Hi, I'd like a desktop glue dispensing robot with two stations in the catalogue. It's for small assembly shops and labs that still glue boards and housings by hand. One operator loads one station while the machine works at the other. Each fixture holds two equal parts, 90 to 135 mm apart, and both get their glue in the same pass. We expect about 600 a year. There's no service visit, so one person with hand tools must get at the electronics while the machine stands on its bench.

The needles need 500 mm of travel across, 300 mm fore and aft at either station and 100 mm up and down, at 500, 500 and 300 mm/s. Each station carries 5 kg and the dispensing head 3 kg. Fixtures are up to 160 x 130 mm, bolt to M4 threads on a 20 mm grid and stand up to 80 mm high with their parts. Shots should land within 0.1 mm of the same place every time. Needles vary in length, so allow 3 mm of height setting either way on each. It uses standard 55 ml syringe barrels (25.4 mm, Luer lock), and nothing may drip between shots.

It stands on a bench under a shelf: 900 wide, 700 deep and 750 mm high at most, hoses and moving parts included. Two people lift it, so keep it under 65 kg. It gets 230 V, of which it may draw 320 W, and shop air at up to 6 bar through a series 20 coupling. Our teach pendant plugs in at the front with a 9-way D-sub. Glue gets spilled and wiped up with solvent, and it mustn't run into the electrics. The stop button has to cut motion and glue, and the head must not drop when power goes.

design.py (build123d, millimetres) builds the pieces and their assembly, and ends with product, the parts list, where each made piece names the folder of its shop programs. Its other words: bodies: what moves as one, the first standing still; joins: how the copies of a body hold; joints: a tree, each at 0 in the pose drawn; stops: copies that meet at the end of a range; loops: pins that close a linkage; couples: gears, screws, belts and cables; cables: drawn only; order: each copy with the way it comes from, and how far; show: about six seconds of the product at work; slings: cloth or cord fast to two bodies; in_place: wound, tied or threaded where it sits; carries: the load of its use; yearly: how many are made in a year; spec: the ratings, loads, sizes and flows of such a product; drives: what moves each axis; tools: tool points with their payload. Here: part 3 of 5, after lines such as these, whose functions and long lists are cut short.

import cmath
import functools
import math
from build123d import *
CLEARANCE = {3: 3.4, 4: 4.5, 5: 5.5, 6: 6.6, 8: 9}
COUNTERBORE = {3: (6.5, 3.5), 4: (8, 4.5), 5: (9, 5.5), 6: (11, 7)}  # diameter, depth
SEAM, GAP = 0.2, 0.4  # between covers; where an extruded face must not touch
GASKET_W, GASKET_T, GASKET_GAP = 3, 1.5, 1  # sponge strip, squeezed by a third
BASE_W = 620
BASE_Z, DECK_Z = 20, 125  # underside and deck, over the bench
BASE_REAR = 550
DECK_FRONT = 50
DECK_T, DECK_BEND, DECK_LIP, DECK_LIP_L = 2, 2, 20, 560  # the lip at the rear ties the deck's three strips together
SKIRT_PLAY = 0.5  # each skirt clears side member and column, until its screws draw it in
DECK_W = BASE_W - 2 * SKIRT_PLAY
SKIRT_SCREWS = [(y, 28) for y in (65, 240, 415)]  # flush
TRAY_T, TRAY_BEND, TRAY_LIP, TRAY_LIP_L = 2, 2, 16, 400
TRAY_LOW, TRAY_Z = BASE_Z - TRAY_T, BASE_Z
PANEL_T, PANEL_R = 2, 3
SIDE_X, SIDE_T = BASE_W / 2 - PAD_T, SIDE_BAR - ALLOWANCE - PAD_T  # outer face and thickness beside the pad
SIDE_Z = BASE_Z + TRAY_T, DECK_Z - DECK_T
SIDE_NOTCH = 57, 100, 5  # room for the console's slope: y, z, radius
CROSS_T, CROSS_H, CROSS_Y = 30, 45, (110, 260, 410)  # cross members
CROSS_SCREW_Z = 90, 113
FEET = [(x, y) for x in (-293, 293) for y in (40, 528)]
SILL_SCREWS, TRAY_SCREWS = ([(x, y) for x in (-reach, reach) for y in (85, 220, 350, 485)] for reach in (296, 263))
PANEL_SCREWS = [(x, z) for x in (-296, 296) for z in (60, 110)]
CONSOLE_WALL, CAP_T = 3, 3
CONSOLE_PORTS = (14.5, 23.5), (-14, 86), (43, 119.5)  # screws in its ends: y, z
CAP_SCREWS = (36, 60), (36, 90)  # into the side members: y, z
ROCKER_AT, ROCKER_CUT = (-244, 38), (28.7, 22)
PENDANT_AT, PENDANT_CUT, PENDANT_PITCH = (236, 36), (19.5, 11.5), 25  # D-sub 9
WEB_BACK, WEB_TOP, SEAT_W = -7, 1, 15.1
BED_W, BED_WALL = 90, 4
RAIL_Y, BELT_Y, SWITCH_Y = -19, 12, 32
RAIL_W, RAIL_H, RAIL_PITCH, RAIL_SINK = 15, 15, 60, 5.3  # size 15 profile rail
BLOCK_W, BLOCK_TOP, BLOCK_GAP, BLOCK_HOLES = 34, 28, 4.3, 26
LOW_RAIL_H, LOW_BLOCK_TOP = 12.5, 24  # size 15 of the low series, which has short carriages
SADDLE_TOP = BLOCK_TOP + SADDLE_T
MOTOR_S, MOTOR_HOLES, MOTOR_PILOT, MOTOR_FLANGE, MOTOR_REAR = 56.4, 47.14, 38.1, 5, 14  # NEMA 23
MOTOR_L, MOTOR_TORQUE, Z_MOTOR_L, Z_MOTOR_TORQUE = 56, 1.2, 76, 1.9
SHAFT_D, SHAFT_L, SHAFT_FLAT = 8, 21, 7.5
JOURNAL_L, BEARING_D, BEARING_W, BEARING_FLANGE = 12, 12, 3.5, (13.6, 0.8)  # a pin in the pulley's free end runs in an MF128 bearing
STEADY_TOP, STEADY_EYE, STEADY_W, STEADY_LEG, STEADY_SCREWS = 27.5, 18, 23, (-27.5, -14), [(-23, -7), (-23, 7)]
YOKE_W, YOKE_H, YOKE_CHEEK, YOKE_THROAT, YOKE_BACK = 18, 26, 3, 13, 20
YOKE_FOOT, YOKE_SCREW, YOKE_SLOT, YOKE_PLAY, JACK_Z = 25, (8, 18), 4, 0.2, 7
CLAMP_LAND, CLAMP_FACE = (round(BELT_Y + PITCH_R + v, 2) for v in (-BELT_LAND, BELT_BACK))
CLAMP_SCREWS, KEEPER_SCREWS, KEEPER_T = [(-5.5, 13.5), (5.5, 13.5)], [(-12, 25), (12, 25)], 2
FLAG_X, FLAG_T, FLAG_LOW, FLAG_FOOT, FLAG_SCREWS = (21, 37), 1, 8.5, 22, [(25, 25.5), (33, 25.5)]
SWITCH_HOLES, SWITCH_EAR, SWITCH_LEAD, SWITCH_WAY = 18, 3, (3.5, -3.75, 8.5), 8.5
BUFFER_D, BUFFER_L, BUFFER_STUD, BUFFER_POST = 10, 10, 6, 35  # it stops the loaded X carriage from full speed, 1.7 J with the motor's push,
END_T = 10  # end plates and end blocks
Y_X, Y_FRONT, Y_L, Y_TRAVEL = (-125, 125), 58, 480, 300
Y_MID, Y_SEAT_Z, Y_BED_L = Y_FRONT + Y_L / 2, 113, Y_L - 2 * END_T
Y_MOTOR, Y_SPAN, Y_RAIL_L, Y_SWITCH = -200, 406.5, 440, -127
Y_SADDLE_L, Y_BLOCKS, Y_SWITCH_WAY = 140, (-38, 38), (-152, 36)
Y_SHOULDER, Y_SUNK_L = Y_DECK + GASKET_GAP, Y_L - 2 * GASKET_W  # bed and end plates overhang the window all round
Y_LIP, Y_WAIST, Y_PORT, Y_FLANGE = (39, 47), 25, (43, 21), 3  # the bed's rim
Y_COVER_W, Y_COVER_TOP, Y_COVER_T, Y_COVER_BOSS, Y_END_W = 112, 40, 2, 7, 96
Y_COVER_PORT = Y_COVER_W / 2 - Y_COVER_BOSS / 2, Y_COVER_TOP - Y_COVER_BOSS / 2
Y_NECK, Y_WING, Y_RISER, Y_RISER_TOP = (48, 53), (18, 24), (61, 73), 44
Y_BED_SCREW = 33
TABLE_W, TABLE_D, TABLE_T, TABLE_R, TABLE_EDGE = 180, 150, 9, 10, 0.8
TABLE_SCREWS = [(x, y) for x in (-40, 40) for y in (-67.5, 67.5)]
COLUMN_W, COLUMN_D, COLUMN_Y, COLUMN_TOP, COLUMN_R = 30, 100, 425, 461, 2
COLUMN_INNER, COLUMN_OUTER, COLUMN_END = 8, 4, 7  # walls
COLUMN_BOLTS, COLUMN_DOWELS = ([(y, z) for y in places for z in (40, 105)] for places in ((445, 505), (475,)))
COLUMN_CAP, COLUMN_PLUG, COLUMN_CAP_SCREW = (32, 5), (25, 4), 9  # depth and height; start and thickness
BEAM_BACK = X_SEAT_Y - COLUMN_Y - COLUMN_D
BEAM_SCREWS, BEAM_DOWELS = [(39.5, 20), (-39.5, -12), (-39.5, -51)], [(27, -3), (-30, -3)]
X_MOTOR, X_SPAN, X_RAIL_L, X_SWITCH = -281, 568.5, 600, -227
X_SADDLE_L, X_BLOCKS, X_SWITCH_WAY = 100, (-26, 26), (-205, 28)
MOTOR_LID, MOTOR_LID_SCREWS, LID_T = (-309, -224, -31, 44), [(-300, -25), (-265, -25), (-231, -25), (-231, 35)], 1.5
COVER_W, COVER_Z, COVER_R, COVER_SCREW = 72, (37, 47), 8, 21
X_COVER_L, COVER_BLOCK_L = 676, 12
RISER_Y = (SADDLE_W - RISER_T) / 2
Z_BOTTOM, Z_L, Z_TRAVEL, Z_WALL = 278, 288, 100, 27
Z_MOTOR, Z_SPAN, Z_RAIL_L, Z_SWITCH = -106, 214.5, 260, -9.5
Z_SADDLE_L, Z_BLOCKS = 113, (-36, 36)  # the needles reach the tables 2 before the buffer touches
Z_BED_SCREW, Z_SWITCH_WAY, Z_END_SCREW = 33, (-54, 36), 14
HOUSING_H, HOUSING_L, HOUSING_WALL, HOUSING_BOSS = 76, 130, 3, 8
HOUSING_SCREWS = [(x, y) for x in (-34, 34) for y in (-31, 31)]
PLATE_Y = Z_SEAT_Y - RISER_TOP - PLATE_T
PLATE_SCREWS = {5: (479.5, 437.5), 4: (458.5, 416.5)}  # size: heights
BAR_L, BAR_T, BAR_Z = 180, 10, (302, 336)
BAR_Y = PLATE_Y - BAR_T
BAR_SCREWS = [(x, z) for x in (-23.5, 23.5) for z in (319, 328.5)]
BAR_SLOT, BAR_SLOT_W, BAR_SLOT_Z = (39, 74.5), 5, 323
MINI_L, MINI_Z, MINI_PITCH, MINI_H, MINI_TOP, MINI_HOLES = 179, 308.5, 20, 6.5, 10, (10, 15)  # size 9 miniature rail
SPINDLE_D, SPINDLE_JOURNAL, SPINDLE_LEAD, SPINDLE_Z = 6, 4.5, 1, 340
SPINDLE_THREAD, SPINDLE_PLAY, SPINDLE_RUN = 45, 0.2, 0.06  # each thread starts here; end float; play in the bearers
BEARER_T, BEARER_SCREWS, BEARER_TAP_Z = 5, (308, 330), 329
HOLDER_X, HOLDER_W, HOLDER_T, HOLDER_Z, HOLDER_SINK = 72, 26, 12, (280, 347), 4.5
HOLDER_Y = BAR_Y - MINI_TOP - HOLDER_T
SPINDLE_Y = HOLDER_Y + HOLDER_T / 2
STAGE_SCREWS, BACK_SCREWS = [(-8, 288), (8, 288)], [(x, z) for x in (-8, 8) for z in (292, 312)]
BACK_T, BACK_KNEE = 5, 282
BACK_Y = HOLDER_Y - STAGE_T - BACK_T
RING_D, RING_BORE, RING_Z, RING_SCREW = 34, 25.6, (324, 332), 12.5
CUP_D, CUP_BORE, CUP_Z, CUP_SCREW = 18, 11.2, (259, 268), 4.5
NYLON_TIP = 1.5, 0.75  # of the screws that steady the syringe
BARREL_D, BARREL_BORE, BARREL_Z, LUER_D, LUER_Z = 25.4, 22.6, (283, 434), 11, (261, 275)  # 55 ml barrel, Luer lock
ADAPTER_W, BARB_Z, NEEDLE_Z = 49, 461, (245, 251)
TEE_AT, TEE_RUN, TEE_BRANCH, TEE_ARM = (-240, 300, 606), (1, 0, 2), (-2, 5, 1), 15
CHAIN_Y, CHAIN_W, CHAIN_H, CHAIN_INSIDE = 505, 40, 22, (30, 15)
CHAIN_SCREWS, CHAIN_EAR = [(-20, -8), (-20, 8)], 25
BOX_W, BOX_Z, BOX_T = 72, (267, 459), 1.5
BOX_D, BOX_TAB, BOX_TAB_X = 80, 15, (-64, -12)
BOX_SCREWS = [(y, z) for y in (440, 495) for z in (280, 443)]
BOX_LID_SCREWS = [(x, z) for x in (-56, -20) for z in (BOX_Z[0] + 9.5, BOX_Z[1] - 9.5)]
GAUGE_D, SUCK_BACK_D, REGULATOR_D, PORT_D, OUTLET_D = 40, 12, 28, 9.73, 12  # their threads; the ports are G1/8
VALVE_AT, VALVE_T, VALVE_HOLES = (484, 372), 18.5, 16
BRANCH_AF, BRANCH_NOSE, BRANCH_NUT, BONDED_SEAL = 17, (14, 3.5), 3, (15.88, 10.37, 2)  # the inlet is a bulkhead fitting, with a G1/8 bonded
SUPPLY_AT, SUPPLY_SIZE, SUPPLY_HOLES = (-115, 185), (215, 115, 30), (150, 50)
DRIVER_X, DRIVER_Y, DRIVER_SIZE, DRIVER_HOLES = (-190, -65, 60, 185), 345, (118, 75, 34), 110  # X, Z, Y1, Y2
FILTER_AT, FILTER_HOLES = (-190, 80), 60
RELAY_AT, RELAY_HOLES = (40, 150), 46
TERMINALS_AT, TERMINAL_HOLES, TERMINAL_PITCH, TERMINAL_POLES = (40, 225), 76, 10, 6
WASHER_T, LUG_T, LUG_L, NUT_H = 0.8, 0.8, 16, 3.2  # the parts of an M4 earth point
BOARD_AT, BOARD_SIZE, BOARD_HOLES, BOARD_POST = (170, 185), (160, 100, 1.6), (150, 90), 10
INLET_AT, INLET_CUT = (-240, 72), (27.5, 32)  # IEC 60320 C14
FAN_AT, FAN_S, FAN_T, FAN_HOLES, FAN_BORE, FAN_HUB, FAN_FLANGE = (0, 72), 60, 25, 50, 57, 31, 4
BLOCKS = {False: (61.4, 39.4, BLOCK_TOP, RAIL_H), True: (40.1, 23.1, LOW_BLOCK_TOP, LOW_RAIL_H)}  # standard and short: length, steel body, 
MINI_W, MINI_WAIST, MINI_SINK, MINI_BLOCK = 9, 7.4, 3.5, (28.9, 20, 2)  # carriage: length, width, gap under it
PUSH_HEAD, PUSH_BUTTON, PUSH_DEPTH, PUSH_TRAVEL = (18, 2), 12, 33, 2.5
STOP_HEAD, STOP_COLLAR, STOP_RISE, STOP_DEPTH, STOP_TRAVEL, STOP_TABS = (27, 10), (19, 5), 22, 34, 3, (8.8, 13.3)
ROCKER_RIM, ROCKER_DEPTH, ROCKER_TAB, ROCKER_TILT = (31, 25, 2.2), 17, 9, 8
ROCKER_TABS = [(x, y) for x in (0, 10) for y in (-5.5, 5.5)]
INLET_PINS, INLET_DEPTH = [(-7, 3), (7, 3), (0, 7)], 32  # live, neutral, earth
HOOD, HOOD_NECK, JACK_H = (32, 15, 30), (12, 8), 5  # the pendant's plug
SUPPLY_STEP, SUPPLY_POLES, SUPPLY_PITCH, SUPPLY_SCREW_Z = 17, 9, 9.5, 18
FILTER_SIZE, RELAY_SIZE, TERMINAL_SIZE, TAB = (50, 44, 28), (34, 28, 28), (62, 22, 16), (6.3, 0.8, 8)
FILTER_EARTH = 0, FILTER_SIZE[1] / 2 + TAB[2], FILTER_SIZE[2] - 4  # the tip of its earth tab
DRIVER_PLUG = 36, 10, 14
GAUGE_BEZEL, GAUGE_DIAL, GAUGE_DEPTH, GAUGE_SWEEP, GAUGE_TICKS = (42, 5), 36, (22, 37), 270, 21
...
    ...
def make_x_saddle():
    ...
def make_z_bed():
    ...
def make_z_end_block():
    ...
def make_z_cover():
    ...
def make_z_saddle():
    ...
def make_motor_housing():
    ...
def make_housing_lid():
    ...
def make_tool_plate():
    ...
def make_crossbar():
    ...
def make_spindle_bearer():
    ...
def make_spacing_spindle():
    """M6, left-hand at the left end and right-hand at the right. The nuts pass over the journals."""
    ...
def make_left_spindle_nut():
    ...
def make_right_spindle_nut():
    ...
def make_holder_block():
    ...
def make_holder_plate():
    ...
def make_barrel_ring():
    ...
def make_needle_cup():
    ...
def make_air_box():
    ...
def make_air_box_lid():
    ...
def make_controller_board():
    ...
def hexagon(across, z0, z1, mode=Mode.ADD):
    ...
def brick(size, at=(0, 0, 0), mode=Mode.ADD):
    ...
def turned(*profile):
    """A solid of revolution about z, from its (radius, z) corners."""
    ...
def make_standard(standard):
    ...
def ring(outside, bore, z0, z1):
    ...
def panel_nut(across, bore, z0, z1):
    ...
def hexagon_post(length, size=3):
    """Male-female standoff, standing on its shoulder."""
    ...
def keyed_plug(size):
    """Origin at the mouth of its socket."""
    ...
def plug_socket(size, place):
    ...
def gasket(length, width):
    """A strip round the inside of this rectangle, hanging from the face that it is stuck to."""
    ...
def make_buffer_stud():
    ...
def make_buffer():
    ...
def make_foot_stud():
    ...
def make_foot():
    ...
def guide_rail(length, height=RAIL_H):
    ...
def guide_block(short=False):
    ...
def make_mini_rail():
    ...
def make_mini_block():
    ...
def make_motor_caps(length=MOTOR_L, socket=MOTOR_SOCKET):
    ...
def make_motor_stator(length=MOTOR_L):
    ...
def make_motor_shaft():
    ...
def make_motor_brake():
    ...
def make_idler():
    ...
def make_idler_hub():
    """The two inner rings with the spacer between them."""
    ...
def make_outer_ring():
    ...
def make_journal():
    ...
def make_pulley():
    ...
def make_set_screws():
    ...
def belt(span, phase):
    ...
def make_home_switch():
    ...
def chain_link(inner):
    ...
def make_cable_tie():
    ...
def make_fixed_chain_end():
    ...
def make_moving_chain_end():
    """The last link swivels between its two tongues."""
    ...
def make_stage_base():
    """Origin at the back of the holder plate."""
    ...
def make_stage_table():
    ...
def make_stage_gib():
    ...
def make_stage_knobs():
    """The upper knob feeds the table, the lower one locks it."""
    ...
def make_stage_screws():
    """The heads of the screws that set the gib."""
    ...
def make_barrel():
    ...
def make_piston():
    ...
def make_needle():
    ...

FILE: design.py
def make_adapter():
    top, half, (groove, cord) = BARREL_Z[1], ADAPTER_W / 2, SEAL
    seal, plug, hook = top - PLUG_L / 2, BARREL_BORE / 2 - 0.15, FLANGE[0] / 2 + SEAM
    with BuildPart() as adapter:
        turned((half, top), (half, top - 6), (hook - 4, top - 6), (hook - 4, top - FLANGE_T), (hook, top - FLANGE_T), (hook, top))
        brick((2 * ADAPTER_W, 14, top), mode=Mode.INTERSECT)  # two bayonet hooks
        with BuildSketch(Plane.XY.offset(top)):
            Circle(half)
            Rectangle(2 * ADAPTER_W, 14, mode=Mode.INTERSECT)
            Ellipse(half - 1, FLANGE[1] / 2 + 1)
        extrude(amount=3)
        turned((0, top - PLUG_L), (plug, top - PLUG_L), (plug, seal - 0.65 * cord), (groove / 2, seal - 0.65 * cord), (groove / 2, seal + 0.65 * cord), (plug, seal + 0.65 * cord),
               (plug, top + 1), (FLANGE[1] / 2 - 1, top + 3), (5, top + 7), (4.5, top + 13), (2, top + 15),
               (HOSE_BORE / 2, BARB_Z - 4), (HOSE_BORE / 2 + 0.3, BARB_Z - 4), (HOSE_BORE / 2 - 0.2, BARB_Z), (0, BARB_Z))
        Hole(2.5 / 2)
    return adapter.part


def make_adapter_seal():
    groove, cord = SEAL
    with BuildPart() as seal:
        with Locations((0, 0, BARREL_Z[1] - PLUG_L / 2)):
            Torus((groove + BARREL_BORE) / 4, cord / 2)
    return seal.part


def make_tee():
    with BuildPart() as tee:
        for way in (UP, DOWN, RIGHT):
            with Locations(*facing(way, [(0, 0, 0)])):
                Cylinder(12 / 2, TEE_ARM - 3, align=STANDS)
                Cylinder(9 / 2, TEE_ARM, align=STANDS)
                with Locations((0, 0, TEE_ARM)):
                    Cylinder(12 / 2, 1.5, align=HANGS)  # release collar
        for way in (UP, DOWN, RIGHT):
            plain_holes(HOSE, facing(way, [Vector(way) * TEE_ARM]), HOSE_GRIP)
            plain_holes(HOSE_BORE, facing(way, [Vector(way) * TEE_ARM]), TEE_ARM + 1)
    return tee.part


def syringe_hose(k):
    """From the tee onto the adapter's barb."""
    seat, mouth = ((TEE * Pos(0, 0, SIDES[k] * reach)).position for reach in (TEE_ARM - HOSE_GRIP, TEE_ARM + 1))
    over, barb = ((SYRINGES[k] * Pos(0, 0, z)).position for z in (BARB_Z + 2, BARB_Z - HOSE_GRIP))
    with BuildPart() as hose:
        with BuildLine():
            Line(seat, mouth)
            Bezier(mouth, mouth + (mouth - seat).normalized() * HOSE_SWEEPS[k][0], over + (0, 0, HOSE_SWEEPS[k][1]), over)
            Line(over, barb)
        with BuildSketch(Plane(seat, z_dir=mouth - seat)):
            Circle(HOSE / 2)
            Circle(HOSE_BORE / 2, mode=Mode.SUBTRACT)
        sweep()
    return hose.part


# ---------------------------------------------------------------- Bought: air
def make_gauge_case():
    (bezel, high), (deep, stem) = GAUGE_BEZEL, GAUGE_DEPTH
    with BuildPart() as case:
        turned((0, -stem), (5, -stem), (5, -deep), (GAUGE_D / 2, -deep), (GAUGE_D / 2, 0), (bezel / 2, 0), (bezel / 2, high - 1.5), (bezel / 2 - 1.5, high), (GAUGE_DIAL / 2, high), (GAUGE_DIAL / 2, 0), (1, 0), (1, 2.5), (0, 2.5))
    return case.part


def make_gauge_dial():
    with BuildPart() as dial:
        round_boss(GAUGE_DIAL, 0, 1)
        Hole(3 / 2)
        with BuildSketch(Plane.XY.offset(1)):
            with PolarLocations(GAUGE_DIAL / 2 - 3, GAUGE_TICKS, 90 - GAUGE_SWEEP / 2, GAUGE_SWEEP, endpoint=True):
                Rectangle(3, 0.5)
        extrude(amount=-0.3, mode=Mode.SUBTRACT)
    return dial.part


def make_gauge_pointer():
    with BuildPart() as pointer:
        with BuildSketch(Plane.XY.offset(1).rotated((0, 0, 90 + GAUGE_SWEEP / 2))):
            outline((-8, -1.3), (15, -0.3), (15, 0.3), (-8, 1.3))
            Circle(2)
            Circle(1, mode=Mode.SUBTRACT)
        extrude(amount=1.5)
    return pointer.part


def make_gauge_window():
    with BuildPart() as window:
        round_boss(GAUGE_DIAL, GAUGE_BEZEL[1] - 1.5, GAUGE_BEZEL[1] - 0.5)
    return window.part


def fluted(d, z0, z1, flutes, stem=0):
    with BuildPart() as knob:
        round_boss(d, z0, z1)
        chamfer(knob.edges().group_by(Axis.Z)[-1], d / 20)
        with Locations((0, 0, z0)), PolarLocations(d / 2, flutes):
            Cylinder(d / 30, z1 - z0, align=STANDS, mode=Mode.SUBTRACT)
        if stem:
            round_boss(stem, z0, z0 + STEM_L, mode=Mode.SUBTRACT)
    return knob.part


def make_regulator():
    side, depth = REGULATOR_BODY
    with BuildPart() as body:
        brick((side, side, depth), (0, 0, -BOX_T - depth))
        chamfer(body.edges().filter_by(Axis.Z), 2)
        round_boss(REGULATOR_D, -BOX_T, REGULATOR_NUT[1] + 1)
        round_boss(STEM_D, 0, REGULATOR_NUT[1] + 1 + STEM_L)
    return body.part


def make_regulator_nut():
    with BuildPart() as nut:
        add(fluted(REGULATOR_NUT[0], 0, REGULATOR_NUT[1], 12))
        Hole(REGULATOR_D / 2)
    return nut.part


def make_suck_back_valve():
    with BuildPart() as body:
        brick(SUCK_BACK_BODY, (0, 0, -BOX_T - SUCK_BACK_BODY[2]))
        round_boss(SUCK_BACK_D, -BOX_T, SUCK_BACK_KNOB[1])
        round_boss(STEM_D, 0, SUCK_BACK_KNOB[1] + STEM_L)
    return body.part


def make_solenoid_valve():
    (length, width), (coil_l, coil_w) = VALVE_BODY, VALVE_COIL
    with BuildPart() as valve:
        brick((length, width, VALVE_T))
        brick((coil_l, coil_w, VALVE_T - 1), ((length + coil_l) / 2, 0, 0.5))
        with GridLocations(VALVE_HOLES, 0, 2, 1):
            Hole(3.2 / 2)
        plug_socket(TWIN_PLUG, VALVE_SOCKET)
    return valve.part

def make_venturi():
    side, high = VENTURI
    with BuildPart() as venturi:
        brick((side, side, high), (0, 0, BOX_T))
        round_boss(PORT_D, BOX_T, BOX_T + 8, mode=Mode.SUBTRACT)
    return venturi.part


def make_silencer():
    d, length = SILENCER_SIZE
    with BuildPart() as silencer:
        round_boss(d, -length, 0)
        round_boss(PORT_D, 0, 8)
        for z in (-length + 3, -length / 2 + 1):
            with Locations((0, 0, z)), PolarLocations(d / 2, 8):
                Box(2, 2, length / 2 - 5, align=STANDS, mode=Mode.SUBTRACT)  # the air leaves by these slots
    return silencer.part


def make_inlet_branch():
    d, nose = BRANCH_NOSE
    with BuildPart() as branch:
        hexagon(BRANCH_AF, BOX_T, BOX_T + BRANCH_H)
        round_boss(d, -nose, BOX_T)
        round_boss(PORT_D, -nose, 9 - nose, mode=Mode.SUBTRACT)
        round_boss(4, BOX_T, BOX_T + BRANCH_H, mode=Mode.SUBTRACT)
    return branch.part


def make_coupler_plug():
    end, (neck, shoulder, tip) = -COUPLER_L, COUPLER_Z
    with BuildPart() as plug:  # series 20 quick coupling, G1/8
        turned((0, tip), (PORT_D / 2, tip), (PORT_D / 2, neck), (5, neck), (5, end + 14), (3.8, end + 12), (3.8, end + 9), (5.5, end + 7), (5.5, end + 1), (4.5, end), (0, end))
        hexagon(FITTING_AF, neck, shoulder)
        Hole(5 / 2)
    return plug.part


def make_bulkhead():
    low, high = OUTLET_ENDS
    with BuildPart() as union:
        round_boss(OUTLET_D, low, high - 3)
        hexagon(FITTING_AF, -BOX_T - 4, -BOX_T)
        Hole(6 / 2)
    return union.part


# ---------------------------------------------------------------- Bought: controls and electrics
def tabs(places, length, width=TAB[0]):
    with Locations(*places):
        Box(TAB[1], width, length, align=STANDS)


def make_button_body():
    d, high = PUSH_HEAD
    with BuildPart() as body:
        turned((0, 7 - PUSH_DEPTH), (7, 7 - PUSH_DEPTH), (7, -15), (8, -15), (8, 0), (d / 2, 0), (d / 2, high - 0.8), (d / 2 - 0.8, high), (0, high))
        round_boss(PUSH_BUTTON + 0.2, high - 2.6 - PUSH_TRAVEL, high, mode=Mode.SUBTRACT)
        tabs([(x, 0, -PUSH_DEPTH) for x in (-4, 0, 4)], 7, 2.8)
    return body.part


def make_button():
    with BuildPart() as button:
        round_boss(PUSH_BUTTON, PUSH_HEAD[1] - 2.5, PUSH_HEAD[1] + 0.3)
        fillet(button.edges().sort_by(Axis.Z)[-1], 0.25)
    return button.part


def make_stop_body():
    d, high = STOP_COLLAR
    with BuildPart() as body:
        round_boss(d, 0, high)
        fillet(body.edges().group_by(Axis.Z)[-1], 1.2)
        round_boss(16, -9.5, 0)
        round_boss(13.4, high - STOP_TRAVEL - 1, high, mode=Mode.SUBTRACT)
    return body.part


def make_stop_head():
    d, high = STOP_HEAD
    with BuildPart() as head:
        round_boss(d, STOP_RISE - high, STOP_RISE)
        fillet(head.edges().group_by(Axis.Z)[-1], 0.6 * high)
        fillet(head.edges().group_by(Axis.Z)[0], 1.5)
        round_boss(STOP_COLLAR[0] + 1, STOP_COLLAR[1] + STOP_TRAVEL, STOP_RISE - high)
        round_boss(13.1, STOP_COLLAR[1] - 0.8, STOP_RISE - 2)
    return head.part


def make_stop_contacts():
    with BuildPart() as contacts:
        brick((20, 20, 6), (0, 0, -15.5))
        fillet(contacts.edges().filter_by(Axis.Z), 2)
        for side in SIDES:  # two opening contacts
            brick((8.5, 17.8, STOP_DEPTH - 21.5), (side * 4.4, 0, 6 - STOP_DEPTH))
        tabs([(x, y, -STOP_DEPTH) for x, y in grid(*STOP_TABS)], 6, 2.8)
    return contacts.part


def make_rocker_housing():
    length, width = ROCKER_CUT[0] - 0.5, ROCKER_CUT[1] - 0.3
    with BuildPart() as housing:
        brick(ROCKER_RIM)
        fillet(housing.edges().filter_by(Axis.Z), 1)
        chamfer(housing.faces().sort_by(Axis.Z)[-1].edges(), 0.5)
        Box(length, width, ROCKER_DEPTH, align=HANGS)
        with BuildSketch(Plane.XZ):  # snap wedges
            outline(*both_sides((length / 2, -CONSOLE_WALL), (length / 2 + 0.75, -CONSOLE_WALL - 0.1), (length / 2, -11)))
        extrude(amount=5, both=True)
        brick((length - 2, width - 1.4, 10), (0, 0, -5.6), Mode.SUBTRACT)
        tabs([(x, y, -ROCKER_DEPTH - ROCKER_TAB) for x, y in ROCKER_TABS], ROCKER_TAB)
    return housing.part


def make_rocker():
    r, rise = ROCKER_CUT[0] / 2 - 1.4, math.tan(math.radians(ROCKER_TILT))
    with BuildPart() as rocker:
        with BuildSketch(Plane.XZ), Locations(Location((0, ROCKER_RIM[2] / 2), -ROCKER_TILT)):
            Circle(r)
            outline((0, 1.4), (r, 1.4 + r * rise), (r, -2), (-r, -2), (-r, 1.4 + r * rise), mode=Mode.INTERSECT)
        extrude(amount=ROCKER_CUT[1] / 2 - 1, both=True)
    return rocker.part


def make_pendant_socket():
    with BuildPart() as socket:  # D-sub 9
        with BuildSketch():
            RectangleRounded(30.8, 12.5, 1)
            with GridLocations(PENDANT_PITCH, 0, 2, 1):
                Circle(3.1 / 2, mode=Mode.SUBTRACT)
        extrude(amount=1)
        with BuildSketch() as body:
            RectangleRounded(16.3, 7.9, 2.5)
        extrude(body.sketch, amount=1 + JACK_H)
        extrude(body.sketch, amount=-10)
    return socket.part


def make_pendant_plug():
    (width, thick, length), (neck, neck_l), foot = HOOD, HOOD_NECK, 1 + JACK_H
    with BuildPart() as hood:
        with BuildSketch(Plane.XZ):
            outline(*both_sides((width / 2, foot), (width / 2, foot + 12), (9, foot + 12), (9, foot + length - 6), (neck / 2, foot + length)))
        extrude(amount=thick / 2, both=True)
        chamfer(hood.edges().filter_by(Axis.Z).group_by(Axis.Z)[0], 1.5)
        round_boss(neck - 2, foot + length, foot + length + neck_l)
        with BuildSketch(Plane.XY.offset(foot)):
            RectangleRounded(17.5, 9.1, 3)
            RectangleRounded(16.3, 7.9, 2.5, mode=Mode.SUBTRACT)
        extrude(amount=0.5 - JACK_H)
        round_boss(3.2, foot, foot + 12, [(side * PENDANT_PITCH / 2, 0) for side in SIDES], Mode.SUBTRACT)
    return hood.part


def make_plug_screw():
    with BuildPart() as screw:
        round_boss(3, -16, 0)
        add(fluted(6, 0, 16, 8))
    return screw.part


def make_mains_inlet():
    width, height = INLET_CUT
    with BuildPart() as inlet:
        with BuildSketch():
            RectangleRounded(31, 36, 2)
        extrude(amount=3)
        with BuildSketch():
            RectangleRounded(width - 0.4, height - 0.4, 2.3)
        extrude(amount=TAB[2] - INLET_DEPTH)
        with BuildSketch(Plane.XZ):  # snaps
            outline(*both_sides((width / 2 + 0.6, -PANEL_T - 0.1), (width / 2 - 0.5, -PANEL_T - 7)))
        extrude(amount=4, both=True)
        with BuildSketch(Plane.XY.offset(3)):
            outline(*both_sides((12.3, -3.3), (12.3, 8.3), (7.3, 13.3)))
        extrude(amount=-16.5, mode=Mode.SUBTRACT)
        with BuildSketch(Plane.XY.offset(3)), Locations((0, -10.2)):  # the fuse drawer
            Rectangle(24, 8)
            Rectangle(23, 7, mode=Mode.SUBTRACT)
        extrude(amount=-1.5, mode=Mode.SUBTRACT)
        for x, y in INLET_PINS:
            brick((2, 4, 15.5), (x, y, -14))
        tabs([(x, y, -INLET_DEPTH) for x, y in INLET_PINS], TAB[2])
    return inlet.part


def make_fan_frame():
    with BuildPart() as frame:
        with BuildSketch(Plane.XY, Plane.XY.offset(FAN_T - FAN_FLANGE)):
            RectangleRounded(FAN_S, FAN_S, 4.2)
        extrude(amount=FAN_FLANGE)
        round_boss(FAN_S - 0.4, 0, FAN_T)
        round_boss(FAN_BORE, 0, FAN_T, mode=Mode.SUBTRACT)
        round_boss(4.3, 0, FAN_T, grid(FAN_HOLES, FAN_HOLES), Mode.SUBTRACT)
        round_boss(FAN_HUB, 0, 3)
        with PolarLocations((FAN_HUB + FAN_BORE) / 4, 3, -90):
            Box((FAN_BORE - FAN_HUB) / 2 + 1, 3.8, 3, align=STANDS)
    return frame.part


def make_fan_rotor():
    low, high = 3.4, FAN_T - 0.5
    with BuildPart() as rotor:
        round_boss(FAN_HUB, low, high)
        with Locations((0, 0, (low + high) / 2)), PolarLocations((FAN_HUB + FAN_BORE) / 4 - 2.5, 7):
            Box((FAN_BORE - FAN_HUB) / 2 + 1, 1, high - low, rotation=(35, 0, 0))
    return rotor.part


def supply_pole(k):
    """Screw terminal k: L, N, earth, three of 0 V and three of 24 V."""
    return SUPPLY_SIZE[0] / 2 - SUPPLY_STEP / 2, (SUPPLY_POLES - k - 0.5) * SUPPLY_PITCH + 3 - SUPPLY_SIZE[1] / 2, SUPPLY_SCREW_Z


def make_power_supply():
    length, width, height = SUPPLY_SIZE
    x, y, z = supply_pole(SUPPLY_POLES // 2)
    with BuildPart() as supply:
        brick((length - SUPPLY_STEP, width, height), (-SUPPLY_STEP / 2, 0, 0))
        brick((length, width, 1.5))
        brick((SUPPLY_STEP - 2, SUPPLY_POLES * SUPPLY_PITCH + 1.5, z - 1), (x - 1, y, 0))
        with Locations((x - 1, y, 0)), GridLocations(0, SUPPLY_PITCH, 1, SUPPLY_POLES + 1):
            Box(SUPPLY_STEP - 2, 1.5, height - 5, align=STANDS)
        round_boss(6.6, z - 1, z + 1.5, [supply_pole(k)[:2] for k in range(SUPPLY_POLES)])
        with BuildSketch(Plane.XY.offset(height)):
            with Locations((26.5, 0)), GridLocations(8, 0, 14, 1):  # vents
                Rectangle(4, 90)
            with Locations((38 - length / 2, 0)):  # its own fan
                Circle(30)
                Circle(12, mode=Mode.SUBTRACT)
        extrude(amount=-1, mode=Mode.SUBTRACT)
        tapped_holes(4, underneath(grid(*SUPPLY_HOLES), 0), 4)
    return supply.part


def make_terminal_cover():
    x, y, _ = supply_pole(SUPPLY_POLES // 2)
    with BuildPart() as cover:
        brick((SUPPLY_STEP, SUPPLY_POLES * SUPPLY_PITCH + 1.5, 7), (x, y, SUPPLY_SIZE[2] - 7.5))
        brick((SUPPLY_STEP, SUPPLY_SIZE[1], 7), (x - 1.2, y, SUPPLY_SIZE[2] - 8.7), Mode.SUBTRACT)
    return cover.part


def eared(size, holes):
    """A case with a foot at each end, in the open part."""
    brick(size)
    with BuildSketch() as feet:
        RectangleRounded(holes + 8, min(size[1], 20), 2)
        with GridLocations(holes, 0, 2, 1):
            Circle(CLEARANCE[4] / 2, mode=Mode.SUBTRACT)
    extrude(feet.sketch, amount=EAR_T)


def make_driver():
    length, depth, height = DRIVER_SIZE
    with BuildPart() as driver:
        eared((length - 18, depth - 2 * DRIVER_PLUG[1], height), DRIVER_HOLES)
        with Locations((0, 0, height)), GridLocations(0, 6, 1, 8):  # cooling fins
            Box(length, 3.5, 6, align=HANGS, mode=Mode.SUBTRACT)
    return driver.part


def driver_plug(name):
    """The middle of a plug's mouth."""
    x, side = {"signal": (25, -1), "supply": (-25, -1), "motor": (0, 1)}[name]
    return x, side * DRIVER_SIZE[1] / 2, EAR_T + DRIVER_PLUG[2] / 2


def make_driver_plugs():
    with BuildPart() as plugs:
        for x, y, _ in map(driver_plug, ("signal", "supply", "motor")):
            brick(DRIVER_PLUG, (x, y - math.copysign(DRIVER_PLUG[1] / 2, y), EAR_T))
    return plugs.part


def unit_tab(size, k, side):
    """The tip of push-on tab k (-1 or 1), at the front or the rear of filter or relay."""
    return k * 8, side * (size[1] / 2 + TAB[2]), size[2] / 2


def make_drive_relay():
    with BuildPart() as case:
        eared(RELAY_SIZE, RELAY_HOLES)
    return case.part


def make_mains_filter():
    x, y, z = FILTER_EARTH
    with BuildPart() as can:
        eared(FILTER_SIZE, FILTER_HOLES)
        brick((TAB[0], TAB[2], TAB[1]), (x, y - TAB[2] / 2, z - TAB[1] / 2))
    return can.part


def unit_terminals(size):
    with BuildPart() as terminals:
        for side in SIDES:
            with Locations(*facing((0, side, 0), [(unit_tab(size, k, side)[0], side * size[1] / 2, size[2] / 2) for k in SIDES])):
                Cylinder(5, 2, align=STANDS)
                Box(TAB[0], TAB[1], TAB[2], align=STANDS)
    return terminals.part


def terminal_pole(k, side):
    """From the left: three linked poles of 0 V, and three of 24 V behind the relay."""
    return (k - (TERMINAL_POLES - 1) / 2) * TERMINAL_PITCH, side * TERMINAL_SIZE[1] / 2, TERMINAL_SIZE[2] / 2


def make_terminal_block():
    with BuildPart() as block:
        eared(TERMINAL_SIZE, TERMINAL_HOLES)
        plain_holes(6, on_top([(terminal_pole(k, 1)[0], side * 5) for k in range(TERMINAL_POLES) for side in SIDES], TERMINAL_SIZE[2]), 3)
    return block.part


def make_cable_bush():
    r = SWITCH_WAY / 2
    with BuildPart() as bush:
        turned((r - 0.8, WEB_BACK - WEB_TOP), (r, WEB_BACK - WEB_TOP), (r, 0), (r + 1, 0), (r + 1, 0.8), (r - 0.8, 0.8))
    return bush.part


def make_earth_lug():
    with BuildPart() as lug:
        with BuildSketch():
            Circle(4)
            patch(0, LUG_L, -2, 2)
            Circle(4.3 / 2, mode=Mode.SUBTRACT)
        extrude(amount=LUG_T)
        brick((LUG_L / 2, 4, 4), (0.75 * LUG_L, 0, 0))
    return lug.part


# ---------------------------------------------------------------- Fasteners, by their job
def within(frames, places):
    return [frame * place for frame in (frames if isinstance(frames, list) else [frames]) for place in places]


def both_ends(points, x):
    return [place for side in SIDES for place in on_end(side, points, side * x)]


def axis_fasteners(k):
    axis, frame, saddle, yoke, low = AXES[k], FRAMES[k], SADDLES[k], YOKES[k], SHORT[k]
    rail, blocks, jack, jack_seat = {"Y": (Y_RAIL_L, Y_BLOCKS, "M4x12", Y_SUNK_L / 2 - COUNTERBORE[4][1]), "X": (X_RAIL_L, X_BLOCKS, "M4x16", BASE_W / 2 + COLUMN_INNER),
                                     "Z": (Z_RAIL_L, Z_BLOCKS, "M4x16", Z_L / 2 - COUNTERBORE[4][1])}[axis[0]]
    return {f"{axis} rail": (f"ISO4762 M4x{12 if low else 16}", within(frame, on_top(rail_screws(rail), BLOCKS[low][3] - RAIL_SINK))),
            f"{axis} motor": ("ISO4762 M4x10", within(MOTORS[k], underneath(grid(MOTOR_HOLES, MOTOR_HOLES), -MOTOR_FLANGE))),
            f"{axis} steady": ("ISO4762 M3x30", within(STEADIES[k], on_top(STEADY_SCREWS, STEADY_TOP - COUNTERBORE[3][1]))),
            f"{axis} idler": ("ISO2338 5x26", [yoke]),
            f"{axis} yoke": ("ISO4762 M4x10", within(yoke, on_top([YOKE_SCREW], YOKE_CHEEK))),
            f"{axis} jack": (f"ISO4762 {jack}", within(frame, on_end(1, [(BELT_Y, JACK_Z)], jack_seat))),
            f"{axis} switch": ("ISO7380 M3x8", within(SWITCHES[k], on_top([(side * SWITCH_HOLES / 2, 0) for side in SIDES], SWITCH_EAR))),
            f"{axis} blocks": (f"ISO4762 M4x{12 if low else 8}", within(saddle, on_top(block_screws(blocks, low), SADDLE_TOP - COUNTERBORE[4][1]))),
            f"{axis} clamp": ("ISO4762 M4x10", within(CLAMPS[k], on_top(CLAMP_SCREWS, SADDLE_TOP - COUNTERBORE[4][1]))),
            f"{axis} keeper": ("ISO7380 M3x8", within(CLAMPS[k], behind(KEEPER_SCREWS, CLAMP_FACE + KEEPER_T))),
            f"{axis} flag": ("ISO7380 M3x6", within(saddle, underneath(FLAG_SCREWS, BLOCK_TOP - FLAG_T)))}


def y_fasteners(k):
    axis, frame = AXES[k], Y_FRAMES[k]
    return {f"{axis} ends": ("ISO4762 M4x16", within(frame, both_ends(both_sides(Y_PORT), Y_L / 2 - COUNTERBORE[4][1]))),
            f"{axis} cover": ("ISO7380 M3x16", within(frame, both_ends(both_sides(Y_COVER_PORT), Y_L / 2))),
            f"{axis} bed": ("ISO4762 M5x35", underneath([(Y_X[k] + side * Y_BED_SCREW, y) for y in CROSS_Y for side in SIDES], SIDE_Z[1] - CROSS_H)),
            f"{axis} table": ("ISO4762 M4x12", within(SADDLES[k], on_top(TABLE_SCREWS, Y_RISER_TOP + TABLE_T - COUNTERBORE[4][1])))}


def holder_fasteners(k):
    hand, holder, syringe = HANDS[k], HOLDERS[k], SYRINGES[k]
    ring_z, cup_z, tip, lock = sum(RING_Z) / 2, sum(CUP_Z) / 2, NYLON_TIP[1], lambda y: within(holder, behind([(0, BAR_SLOT_Z)], y))
    return {f"{hand} holder": ("ISO4762 M3x10", within(holder, in_front(grid(*MINI_HOLES, 0, MINI_Z), HOLDER_Y + HOLDER_SINK))),
            f"{hand} stage": ("ISO4762 M3x16", within(holder, behind(STAGE_SCREWS, HOLDER_Y + HOLDER_T))),
            f"{hand} holder plate": ("ISO10642 M3x10", within(holder, in_front(BACK_SCREWS, BACK_Y))),
            f"{hand} eyes": ("ISO10642 M3x10", within(holder, behind(both_sides((RING_SCREW, ring_z), (CUP_SCREW, cup_z)), BACK_Y + BACK_T))),
            f"{hand} post": ("POST M4x10", lock(HOLDER_Y + HOLDER_T)),  # post and lock screw squeeze the crossbar between them
            f"{hand} lock washer": ("ISO7089 M4", lock(PLATE_Y)),
            f"{hand} lock": ("ISO4762 M4x16", lock(PLATE_Y + WASHER_T)),
            f"{hand} pinch": ("THUMB M3x8", within(syringe, on_end(-1, [(0, ring_z)], -BARREL_D / 2 - tip - 8) + both_ends([(0, cup_z)], LUER_D / 2 + tip + 8))),
            f"{hand} set screw": ("SET M3x4", within(syringe, in_front([(0, ring_z)], -BARREL_D / 2 - tip - 4)))}


HANDS = "left", "right"
FAN_SCREWS = grid(FAN_HOLES, FAN_HOLES, *FAN_AT)
FASTENERS = {
    "frame": ("ISO4762 M6x25", both_ends([(y, z) for y in CROSS_Y for z in CROSS_SCREW_Z], SIDE_X - COUNTERBORE[6][1])),
    "skirts": ("ISO10642 M3x8", both_ends(SKIRT_SCREWS, DECK_W / 2)),
    "console": ("ISO10642 M3x10", both_ends(CONSOLE_PORTS[1:], BASE_W / 2)),
    "console foot": ("ISO7380 M3x10", both_ends(CONSOLE_PORTS[:1], BASE_W / 2)),
    "console caps": ("ISO10642 M4x12", both_ends(CAP_SCREWS, BASE_W / 2)),
    "rear panel": ("ISO7380 M4x10", behind(PANEL_SCREWS, BASE_REAR)),
    "fan": ("ISO7380 M4x10", behind(FAN_SCREWS, BASE_REAR)),
    "fan nuts": ("ISO4032 M4", within(FAN, on_top(grid(FAN_HOLES, FAN_HOLES), FAN_FLANGE))),
    "sills": ("ISO7380 M4x10", underneath(SILL_SCREWS, BASE_Z)),
    "sill nuts": ("CLINCH M4", on_top(TRAY_SCREWS, SIDE_Z[0])),
    "tray": ("ISO4017 M4x8", underneath(TRAY_SCREWS, TRAY_LOW)),  # a spanner reaches them from the side, with the machine on its feet
    "supply": ("ISO4762 M4x5", underneath(grid(*SUPPLY_HOLES, *SUPPLY_AT), TRAY_LOW)),
    "unit nuts": ("CLINCH M4", underneath(DRIVER_SCREWS + UNIT_SCREWS, TRAY_LOW)),
    "units": ("ISO7380 M4x8", on_top(DRIVER_SCREWS + UNIT_SCREWS, TRAY_Z + EAR_T)),
    "standoffs": ("STANDOFF M3x10", on_top(grid(*BOARD_HOLES, *BOARD_AT), TRAY_LOW)),
    "board": ("ISO7380 M3x6", within(BOARD, on_top(grid(*BOARD_HOLES), BOARD_SIZE[2]))),
    **{f"{point} earth {job}": (standard, [EARTHS[point] * place]) for point, length, wall in (("tray", 16, TRAY_T), ("inlet", 16, PANEL_T), ("panel", 16, PANEL_T), ("side", 35, SIDE_T + SKIRT_PLAY + DECK_T))
       for job, standard, place in (("stud", f"ISO7380 M4x{length}", *underneath([(0, 0)], -wall)), ("nut", "ISO4032 M4", Pos(0, 0, WASHER_T)),
                                    ("lug nut", "ISO10511 M4", Pos(0, 0, WASHER_T + NUT_H + LUG_T * len(LUG_TURNS[point]))))},
    "console earth": ("ISO7380 M4x8", [EARTHS["console"] * Pos(0, 0, WASHER_T + LUG_T)]),
    "columns": ("ISO4762 M8x30", both_ends(COLUMN_BOLTS, BASE_W / 2 + COLUMN_INNER)),
    "column dowels": ("ISO2338 6x20", both_ends(COLUMN_DOWELS, BASE_W / 2 - 12)),
    "beam": ("ISO4762 M5x20", within(X_FRAME, both_ends(BEAM_SCREWS, BASE_W / 2 + COLUMN_INNER))),
    "beam dowels": ("ISO2338 4x16", within(X_FRAME, both_ends(BEAM_DOWELS, BASE_W / 2 - 8))),
    "column caps": ("ISO7380 M3x10", on_top([(side * (BASE_W + COLUMN_W) / 2 + s * COLUMN_CAP_SCREW, COLUMN_Y + COLUMN_END / 2) for side in SIDES for s in SIDES], COLUMN_TOP + COLUMN_CAP[1])),
    "motor lid": ("ISO7380 M3x6", within(X_FRAME, underneath(MOTOR_LID_SCREWS, BEAM_BACK - LID_T))),
    "X cover": ("ISO10642 M3x20", within(X_FRAME, on_top(grid(X_COVER_L - COVER_BLOCK_L, 2 * COVER_SCREW), COVER_Z[1]))),
    "fixed chain end": ("ISO7380 M3x6", within(CHAIN_START, on_top(CHAIN_SCREWS, 2 - CHAIN_H / 2))),
    "moving chain end": ("ISO7380 M3x6", within(CHAIN_END, on_end(1, [(side * CHAIN_EAR, 0) for side in SIDES], 3))),
    "Z bed": ("ISO7380 M5x16", within(Z_FRAME, on_top(Z_BED_SCREWS, WEB_TOP))),
    "Z dowels": ("ISO2338 5x16", within(Z_FRAME, on_top(Z_BED_DOWELS, WEB_BACK - 9))),
    "housing": ("ISO10642 M3x16", within(HOUSING, on_top(HOUSING_SCREWS, WEB_TOP - WEB_BACK))),
    "housing lid": ("ISO7380 M3x8", within(HOUSING, underneath(HOUSING_SCREWS, -HOUSING_L - LID_T))),
    "Z ends": ("ISO10642 M3x10", within(Z_FRAME, [place for x in both_sides(((Z_L - END_T) / 2, Z_END_SCREW)) for place in in_front([x], -BED_W / 2) + behind([x], BED_W / 2)])),
    "Z cover": ("ISO10642 M3x8", within(Z_FRAME, on_top(grid(Z_L - END_T, 2 * COVER_SCREW), COVER_Z[1]))),
    **{f"tool plate M{size}": (f"ISO4762 M{size}x12", within(HEAD, in_front([(side * RISER_Y, z) for z in heights for side in SIDES], PLATE_Y + COUNTERBORE[size][1]))) for size, heights in PLATE_SCREWS.items()},
    "crossbar": ("ISO4762 M4x12", within(HEAD, in_front(BAR_SCREWS, BAR_Y + COUNTERBORE[4][1]))),
    "mini rail": ("ISO4762 M3x10", within(MINI_RAIL, on_top([(x, 0) for x in row(MINI_L - MINI_PITCH, MINI_PITCH)], MINI_H - MINI_SINK))),
    "bearers": ("ISO4762 M3x10", within(HEAD, both_ends([(BAR_Y + BAR_T / 2, z) for z in BEARER_SCREWS], BAR_L / 2 + BEARER_T))),
    "spindle": ("SET M3x4", within(HEAD, in_front(both_sides(((BAR_L + BEARER_T) / 2, SPINDLE_Z)), SPINDLE_Y - (SPINDLE_JOURNAL - SPINDLE_RUN) / 2 - NYLON_TIP[1] - 4))),
    "air box": ("ISO7380 M4x6", within(BOX, on_end(-1, BOX_SCREWS, -BOX_T))),
    "air box lid": ("ISO7380 M3x6", within(BOX, behind(BOX_LID_SCREWS, COLUMN_Y + BOX_D))),
    "air box nuts": ("CLINCH M3", within(BOX, in_front(BOX_LID_SCREWS, COLUMN_Y + BOX_D - 2 * BOX_T))),
    "valve studs": ("STUD M3x25", within(BOX * VALVE, on_top([(side * VALVE_HOLES / 2, 0) for side in SIDES], -BOX_T))),
    "valve": ("ISO4032 M3", within(BOX * VALVE, on_top([(side * VALVE_HOLES / 2, 0) for side in SIDES], VALVE_T))),
    **{job: row for k in range(4) for job, row in axis_fasteners(k).items()},
    **{job: row for k in range(2) for job, row in (y_fasteners(k) | holder_fasteners(k)).items()},
}
FASTENER_KINDS = {"ISO4762": "Socket screw", "ISO7380": "Button screw", "ISO10642": "Countersunk screw", "ISO4017": "Hexagon screw", "SET": "Set screw", "THUMB": "Thumb screw", "ISO2338": "Dowel",
                  "ISO4032": "Nut", "ISO10511": "Lock nut", "ISO7089": "Washer", "POST": "Lock post", "STANDOFF": "Standoff", "CLINCH": "Clinch nut", "STUD": "Clinch stud"}


def fasteners(standard):
    """Every seat of one standard part, each with the part."""
    return [(place, make_standard(standard)) for own, places in FASTENERS.values() if own == standard for place in places]


def fastener_name(standard):
    kind, size = standard.split()
    return f"{FASTENER_KINDS[kind]} {size}"


def job_copies(*jobs):
    counts, names = {}, {}
    for job, (standard, places) in FASTENERS.items():
        first = counts.get(standard, 0)
        counts[standard] = first + len(places)
        names[job] = [f"{fastener_name(standard)}-{first + k + 1}" for k in range(len(places))]
    return [name for job in jobs for name in names[job]]


if __name__ == "__main__":
    cross_member, y_bed, y_cover, y_end_plate, y_saddle, table = make_cross_member(), make_y_bed(), make_y_cover(), make_y_end_plate(), make_y_saddle(), make_table()
    idler, idler_yoke, belt_clamp, belt_keeper, home_flag = make_idler(), make_idler_yoke(), make_belt_clamp(), make_belt_keeper(), make_home_flag()
    cover_block, z_end_block, spindle_bearer, floor_sill, pulley_steady = make_cover_block(), make_z_end_block(), make_spindle_bearer(), make_floor_sill(), make_pulley_steady()
    holder_block, holder_plate, barrel_ring, needle_cup = make_holder_block(), make_holder_plate(), make_barrel_ring(), make_needle_cup()
    y_rail, y_belt, block, short_block, mini_block = guide_rail(Y_RAIL_L), belt(Y_SPAN, PHASES[0]), guide_block(), guide_block(short=True), make_mini_block()

    motor_caps, motor_stator, motor_shaft, pulley, set_screws = make_motor_caps(), make_motor_stator(), make_motor_shaft(), make_pulley(), make_set_screws()
    inner_ring, outer_ring, journal, idler_hub = ring((SHAFT_D + BEARING_D) / 2, SHAFT_D, 0, BEARING_W), make_outer_ring(), make_journal(), make_idler_hub()
    y_gasket, motor_plug, twin_plug, switch_plug = gasket(Y_L, Y_END_W), keyed_plug(MOTOR_PLUG), keyed_plug(TWIN_PLUG), keyed_plug(SWITCH_PLUG)
    home_switch, buffer_stud, buffer, foot_stud, foot = make_home_switch(), make_buffer_stud(), make_buffer(), make_foot_stud(), make_foot()
    inner_link, outer_link = chain_link(True), chain_link(False)
    stage_base, stage_table, stage_gib, stage_knobs, stage_screws = make_stage_base(), make_stage_table(), make_stage_gib(), make_stage_knobs(), make_stage_screws()
    barrel, piston, needle, adapter, adapter_seal = make_barrel(), make_piston(), make_needle(), make_adapter(), make_adapter_seal()
    button_body, button, button_nut = make_button_body(), make_button(), panel_nut(18, 16, -CONSOLE_WALL - 3, -CONSOLE_WALL)
    jack_post, plug_screw, driver, driver_plugs, earth_lug = hexagon_post(JACK_H), make_plug_screw(), make_driver(), make_driver_plugs(), make_earth_lug()
    toothed_washer, cable_bush, cable_tie = ring(8, 4.3, 0, WASHER_T), make_cable_bush(), make_cable_tie()

    assembly = Compound(children=[
        Pos(-SIDE_X, 0, 0) * make_left_side_member(),  # Left side member-1
        Pos(SIDE_X, 0, 0) * make_right_side_member(),  # Right side member-1
        *[Pos(0, y, 0) * cross_member for y in CROSS_Y],  # Cross member
        make_deck(),  # Deck-1
        make_console(),  # Console-1
        Location((0, (DECK_FRONT + SIDE_NOTCH[0]) / 2, SIDE_Z[1] - GASKET_GAP), (180, 0, 0)) * gasket(2 * (SIDE_X - DECK_BEND), GASKET_W),  # Console gasket-1
        Pos(-BASE_W / 2, 0, 0) * make_left_console_cap(),  # Left console cap-1
        Pos(BASE_W / 2, 0, 0) * make_right_console_cap(),  # Right console cap-1
        *[Location((0, 0, BASE_Z + TRAY_T / 2), (0, turn, 0)) * floor_sill for turn in (180, 0)],  # Floor sill
        make_floor_tray(),  # Floor tray-1
        Pos(0, BASE_REAR, 0) * make_rear_panel(),  # Rear panel-1
        *[Pos(x, y, BASE_Z) * foot_stud for x, y in FEET],  # Foot stud
        *[Pos(x, y, BASE_Z) * foot for x, y in FEET],  # Foot

        *[frame * y_bed for frame in Y_FRAMES],  # Y bed
        *[frame * y_cover for frame in Y_FRAMES],  # Y cover
        *[frame * Pos(0, 0, Y_SHOULDER) * y_gasket for frame in Y_FRAMES],  # Y gasket
        *[frame * Rot(0, 0, turn) * Pos(Y_BED_L / 2, 0, 0) * y_end_plate for frame in Y_FRAMES for turn in (180, 0)],  # Y end plate
        *[saddle * y_saddle for saddle in SADDLES[:2]],  # Y saddle
        *[saddle * Pos(0, 0, Y_RISER_TOP) * table for saddle in SADDLES[:2]],  # Table
        *[frame * Pos(0, RAIL_Y, 0) * y_rail for frame in Y_FRAMES],  # Y rail
        *[saddle * Pos(x, RAIL_Y, 0) * block for saddle in SADDLES[:2] for x in Y_BLOCKS],  # Y guide block
        *[motor * y_belt for motor in MOTORS[:2]],  # Y belt

        Pos(-BASE_W / 2, COLUMN_Y, 0) * make_left_column(),  # Left column-1
        Pos(BASE_W / 2, COLUMN_Y, 0) * make_right_column(),  # Right column-1
        Pos(-BASE_W / 2, COLUMN_Y, COLUMN_TOP) * make_left_column_cap(),  # Left column cap-1
        Pos(BASE_W / 2, COLUMN_Y, COLUMN_TOP) * make_right_column_cap(),  # Right column cap-1
        X_FRAME * make_beam(),  # Beam-1
        X_FRAME * make_motor_lid(),  # Motor lid-1
        X_FRAME * make_x_cover(),  # X cover-1
        *[X_FRAME * Pos(side * (X_COVER_L - COVER_BLOCK_L) / 2, 0, 0) * cover_block for side in SIDES],  # Cover block
        SADDLES[2] * make_x_saddle(),  # X saddle-1
        X_FRAME * Pos(0, RAIL_Y, 0) * guide_rail(X_RAIL_L, LOW_RAIL_H),  # X rail-1
        *[SADDLES[2] * Pos(x, RAIL_Y, 0) * short_block for x in X_BLOCKS],  # X guide block
        MOTORS[2] * belt(X_SPAN, PHASES[2]),  # X belt-1

        Z_FRAME * make_z_bed(),  # Z bed-1
        *[Z_FRAME * Rot(0, 0, turn) * Pos((Z_L - END_T) / 2, 0, 0) * z_end_block for turn in (180, 0)],  # Z end block
        Z_FRAME * make_z_cover(),  # Z cover-1
        SADDLES[3] * make_z_saddle(),  # Z saddle-1
        HOUSING * make_motor_housing(),  # Motor housing-1
        HOUSING * Pos(0, 0, -HOUSING_L) * make_housing_lid(),  # Housing lid-1
        Z_FRAME * Pos(0, RAIL_Y, 0) * guide_rail(Z_RAIL_L, LOW_RAIL_H),  # Z rail-1
        *[SADDLES[3] * Pos(x, RAIL_Y, 0) * short_block for x in Z_BLOCKS],  # Z guide block
        MOTORS[3] * belt(Z_SPAN, PHASES[3]),  # Z belt-1
        BUFFERS[6] * Pos(0, 0, -BUFFER_POST) * hexagon_post(BUFFER_POST),  # Buffer post-1
        CASES[3] * make_motor_caps(Z_MOTOR_L, Z_MOTOR_SOCKET),  # Z motor caps-1
        CASES[3] * make_motor_stator(Z_MOTOR_L),  # Z motor stator-1
        ROTORS[3] * motor_shaft,  # Z motor shaft-1
        CASES[3] * make_motor_brake(),  # Z motor brake-1
        CASES[3] * Z_MOTOR_SOCKET * motor_plug,  # Z motor plug-1
        CASES[3] * BRAKE_SOCKET * twin_plug,  # Z motor brake plug-1

        *[case * motor_caps for case in CASES[:3]],  # Motor caps
        *[case * motor_stator for case in CASES[:3]],  # Motor stator
        *[rotor * motor_shaft for rotor in ROTORS[:3]],  # Motor shaft
        *[case * MOTOR_SOCKET * motor_plug for case in CASES[:3]],  # Motor plug
        *[place * pulley for place in PULLEYS],  # Pulley
        *[place * set_screws for place in PULLEYS],  # Pulley set screws
        *[place * idler for place in IDLERS],  # Idler
        *[place * idler_yoke for place in YOKES],  # Idler yoke
        *[place * idler_hub for place in IDLERS],  # Idler hub
        *[place * pulley_steady for place in STEADIES],  # Pulley steady
        *[place * Pos(0, 0, STEADY_TOP) * journal for place in STEADIES],  # Pulley journal
        *[place * Pos(0, 0, STEADY_TOP - BEARING_W) * inner_ring for place in STEADIES],  # Bearing inner ring
        *[place * Pos(0, 0, STEADY_TOP - BEARING_W) * outer_ring for place in STEADIES],  # Bearing outer ring
        *[place * belt_clamp for place in CLAMPS],  # Belt clamp
        *[place * belt_keeper for place in CLAMPS],  # Belt keeper
        *[saddle * home_flag for saddle in SADDLES],  # Home flag
        *[place * home_switch for place in SWITCHES],  # Home switch
        *[place * SWITCH_SOCKET * switch_plug for place in SWITCHES],  # Switch plug
        *[place * cable_bush for place in BUSHES],  # Cable bush
        *[place * buffer_stud for place in BUFFERS],  # Buffer stud
        *[place * buffer for place in BUFFERS],  # Buffer

        CHAIN_START * make_fixed_chain_end(),  # Fixed chain end-1
        *[place * inner_link for place in LINKS[::2]],  # Inner chain link
        *[place * outer_link for place in LINKS[1::2]],  # Outer chain link
        CHAIN_END * make_moving_chain_end(),  # Moving chain end-1
        *[place * cable_tie for place in TIES],  # Cable tie

        HEAD * Pos(0, PLATE_Y, 0) * make_tool_plate(),  # Tool plate-1
        HEAD * Pos(0, BAR_Y, 0) * make_crossbar(),  # Crossbar-1
        *[HEAD * Pos(side * (BAR_L + BEARER_T) / 2, BAR_Y, 0) * spindle_bearer for side in SIDES],  # Spindle bearer
        MINI_RAIL * make_mini_rail(),  # Mini rail-1
        *[MINI_RAIL * Pos(side * HOLDER_X, 0, 0) * mini_block for side in SIDES],  # Mini guide block
        SPINDLE * make_spacing_spindle(),  # Spacing spindle-1
        NUTS[0] * make_left_spindle_nut(),  # Left spindle nut-1
        NUTS[1] * make_right_spindle_nut(),  # Right spindle nut-1
        *[holder * Pos(0, HOLDER_Y, 0) * holder_block for holder in HOLDERS],  # Holder block
        *[place * stage_base for place in STAGES],  # Stage base
        *[place * stage_table for place in STAGES],  # Stage table
        *[place * stage_gib for place in STAGES],  # Stage gib
        *[place * stage_knobs for place in STAGES],  # Stage knobs
        *[place * stage_screws for place in STAGES],  # Stage screws
        *[holder * Pos(0, BACK_Y, 0) * holder_plate for holder in HOLDERS],  # Holder plate
        *[place * barrel_ring for place in SYRINGES],  # Barrel ring
        *[place * needle_cup for place in SYRINGES],  # Needle cup
        *[place * barrel for place in SYRINGES],  # Barrel
        *[place * piston for place in SYRINGES],  # Piston
        *[place * needle for place in SYRINGES],  # Needle
        *[place * adapter for place in SYRINGES],  # Adapter
        *[place * adapter_seal for place in SYRINGES],  # Adapter seal
        TEE * make_tee(),  # Hose tee-1
        syringe_hose(0),  # Left hose-1
        syringe_hose(1),  # Right hose-1

        BOX * make_air_box(),  # Air box-1
        BOX * make_air_box_lid(),  # Air box lid-1
        BOX * GAUGE * make_gauge_case(),  # Gauge case-1
        BOX * GAUGE * make_gauge_dial(),  # Gauge dial-1
        BOX * GAUGE * make_gauge_pointer(),  # Gauge pointer-1
        BOX * GAUGE * make_gauge_window(),  # Gauge window-1
        BOX * GAUGE * ring(GAUGE_D + 6, GAUGE_D, -BOX_T - 4, -BOX_T),  # Gauge nut-1
        BOX * REGULATOR * make_regulator(),  # Regulator-1
        BOX * REGULATOR * make_regulator_nut(),  # Regulator nut-1
        BOX * REGULATOR * fluted(REGULATOR_KNOB[0], REGULATOR_NUT[1] + 1, REGULATOR_KNOB[1], 10, STEM_D),  # Regulator knob-1
        BOX * SUCK_BACK * make_suck_back_valve(),  # Needle valve-1
        BOX * SUCK_BACK * panel_nut(FITTING_AF + 2, SUCK_BACK_D, 0, 3),  # Needle valve nut-1
        BOX * SUCK_BACK * fluted(*SUCK_BACK_KNOB, 12, STEM_D),  # Needle valve knob-1
        BOX * VALVE * make_solenoid_valve(),  # Solenoid valve-1
        BOX * VALVE * VALVE_SOCKET * twin_plug,  # Valve plug-1
        BOX * SILENCER * make_venturi(),  # Venturi-1
        BOX * SILENCER * make_silencer(),  # Silencer-1
        BOX * AIR_INLET * make_inlet_branch(),  # Inlet branch-1
        BOX * AIR_INLET * panel_nut(BRANCH_AF, BRANCH_NOSE[0], -BRANCH_NUT, 0),  # Inlet nut-1
        BOX * AIR_INLET * ring(*BONDED_SEAL[:2], COUPLER_Z[1], -BRANCH_NOSE[1]),  # Inlet seal-1
        BOX * AIR_INLET * make_coupler_plug(),  # Coupler plug-1
        BOX * AIR_OUTLET * make_bulkhead(),  # Bulkhead union-1
        BOX * AIR_OUTLET * panel_nut(FITTING_AF, OUTLET_D, 0, 4),  # Bulkhead nut-1
        BOX * AIR_OUTLET * ring(OUTLET_D - 1, HOSE, OUTLET_ENDS[1] - 3, OUTLET_ENDS[1]),  # Bulkhead collar-1

        *[place * button_body for place in BUTTONS],  # Button body
        *[place * button for place in BUTTONS],  # Button
        *[place * button_nut for place in BUTTONS],  # Button nut
        STOP * make_stop_body(),  # Stop body-1
        STOP * make_stop_head(),  # Stop head-1
        STOP * ring(20, 16, -CONSOLE_WALL - 4, -CONSOLE_WALL),  # Stop nut-1
        STOP * make_stop_contacts(),  # Stop contacts-1
        ROCKER * make_rocker_housing(),  # Rocker housing-1
        ROCKER * make_rocker(),  # Rocker-1
        PENDANT * make_pendant_socket(),  # Pendant socket-1
        *[PENDANT * Pos(side * PENDANT_PITCH / 2, 0, 1) * jack_post for side in SIDES],  # Jack post
        PENDANT * make_pendant_plug(),  # Pendant plug-1
        *[PENDANT * Pos(side * PENDANT_PITCH / 2, 0, 1 + JACK_H + 12) * plug_screw for side in SIDES],  # Plug screw
        INLET * make_mains_inlet(),  # Mains inlet-1
        FAN * make_fan_frame(),  # Fan frame-1
        FAN * make_fan_rotor(),  # Fan rotor-1
        SUPPLY * make_power_supply(),  # Power supply-1
        SUPPLY * make_terminal_cover(),  # Terminal cover-1
        *[place * driver for place in DRIVERS],  # Stepper driver
        *[place * driver_plugs for place in DRIVERS],  # Driver plugs
        FILTER * make_mains_filter(),  # Mains filter-1
        FILTER * unit_terminals(FILTER_SIZE),  # Filter terminals-1
        RELAY * make_drive_relay(),  # Drive relay-1
        RELAY * unit_terminals(RELAY_SIZE),  # Relay terminals-1
        TERMINALS * make_terminal_block(),  # Terminal block-1
        *[place * toothed_washer for place in EARTHS.values()],  # Toothed washer
        *[place * earth_lug for place in LUGS.values()],  # Earth lug
        BOARD * make_controller_board(),  # Controller board-1

        *[place * part for place, part in fasteners("ISO4762 M3x10")],  # Socket screw M3x10
        *[place * part for place, part in fasteners("ISO4762 M3x16")],  # Socket screw M3x16
        *[place * part for place, part in fasteners("ISO4762 M3x30")],  # Socket screw M3x30
        *[place * part for place, part in fasteners("ISO4762 M4x5")],  # Socket screw M4x5
        *[place * part for place, part in fasteners("ISO4762 M4x8")],  # Socket screw M4x8
        *[place * part for place, part in fasteners("ISO4762 M4x10")],  # Socket screw M4x10
        *[place * part for place, part in fasteners("ISO4762 M4x12")],  # Socket screw M4x12
        *[place * part for place, part in fasteners("ISO4762 M4x16")],  # Socket screw M4x16
        *[place * part for place, part in fasteners("ISO4762 M5x12")],  # Socket screw M5x12
        *[place * part for place, part in fasteners("ISO4762 M5x20")],  # Socket screw M5x20
        *[place * part for place, part in fasteners("ISO4762 M5x35")],  # Socket screw M5x35
        *[place * part for place, part in fasteners("ISO4762 M6x25")],  # Socket screw M6x25
        *[place * part for place, part in fasteners("ISO4762 M8x30")],  # Socket screw M8x30
        *[place * part for place, part in fasteners("ISO7380 M3x6")],  # Button screw M3x6
        *[place * part for place, part in fasteners("ISO7380 M3x8")],  # Button screw M3x8
        *[place * part for place, part in fasteners("ISO7380 M3x10")],  # Button screw M3x10
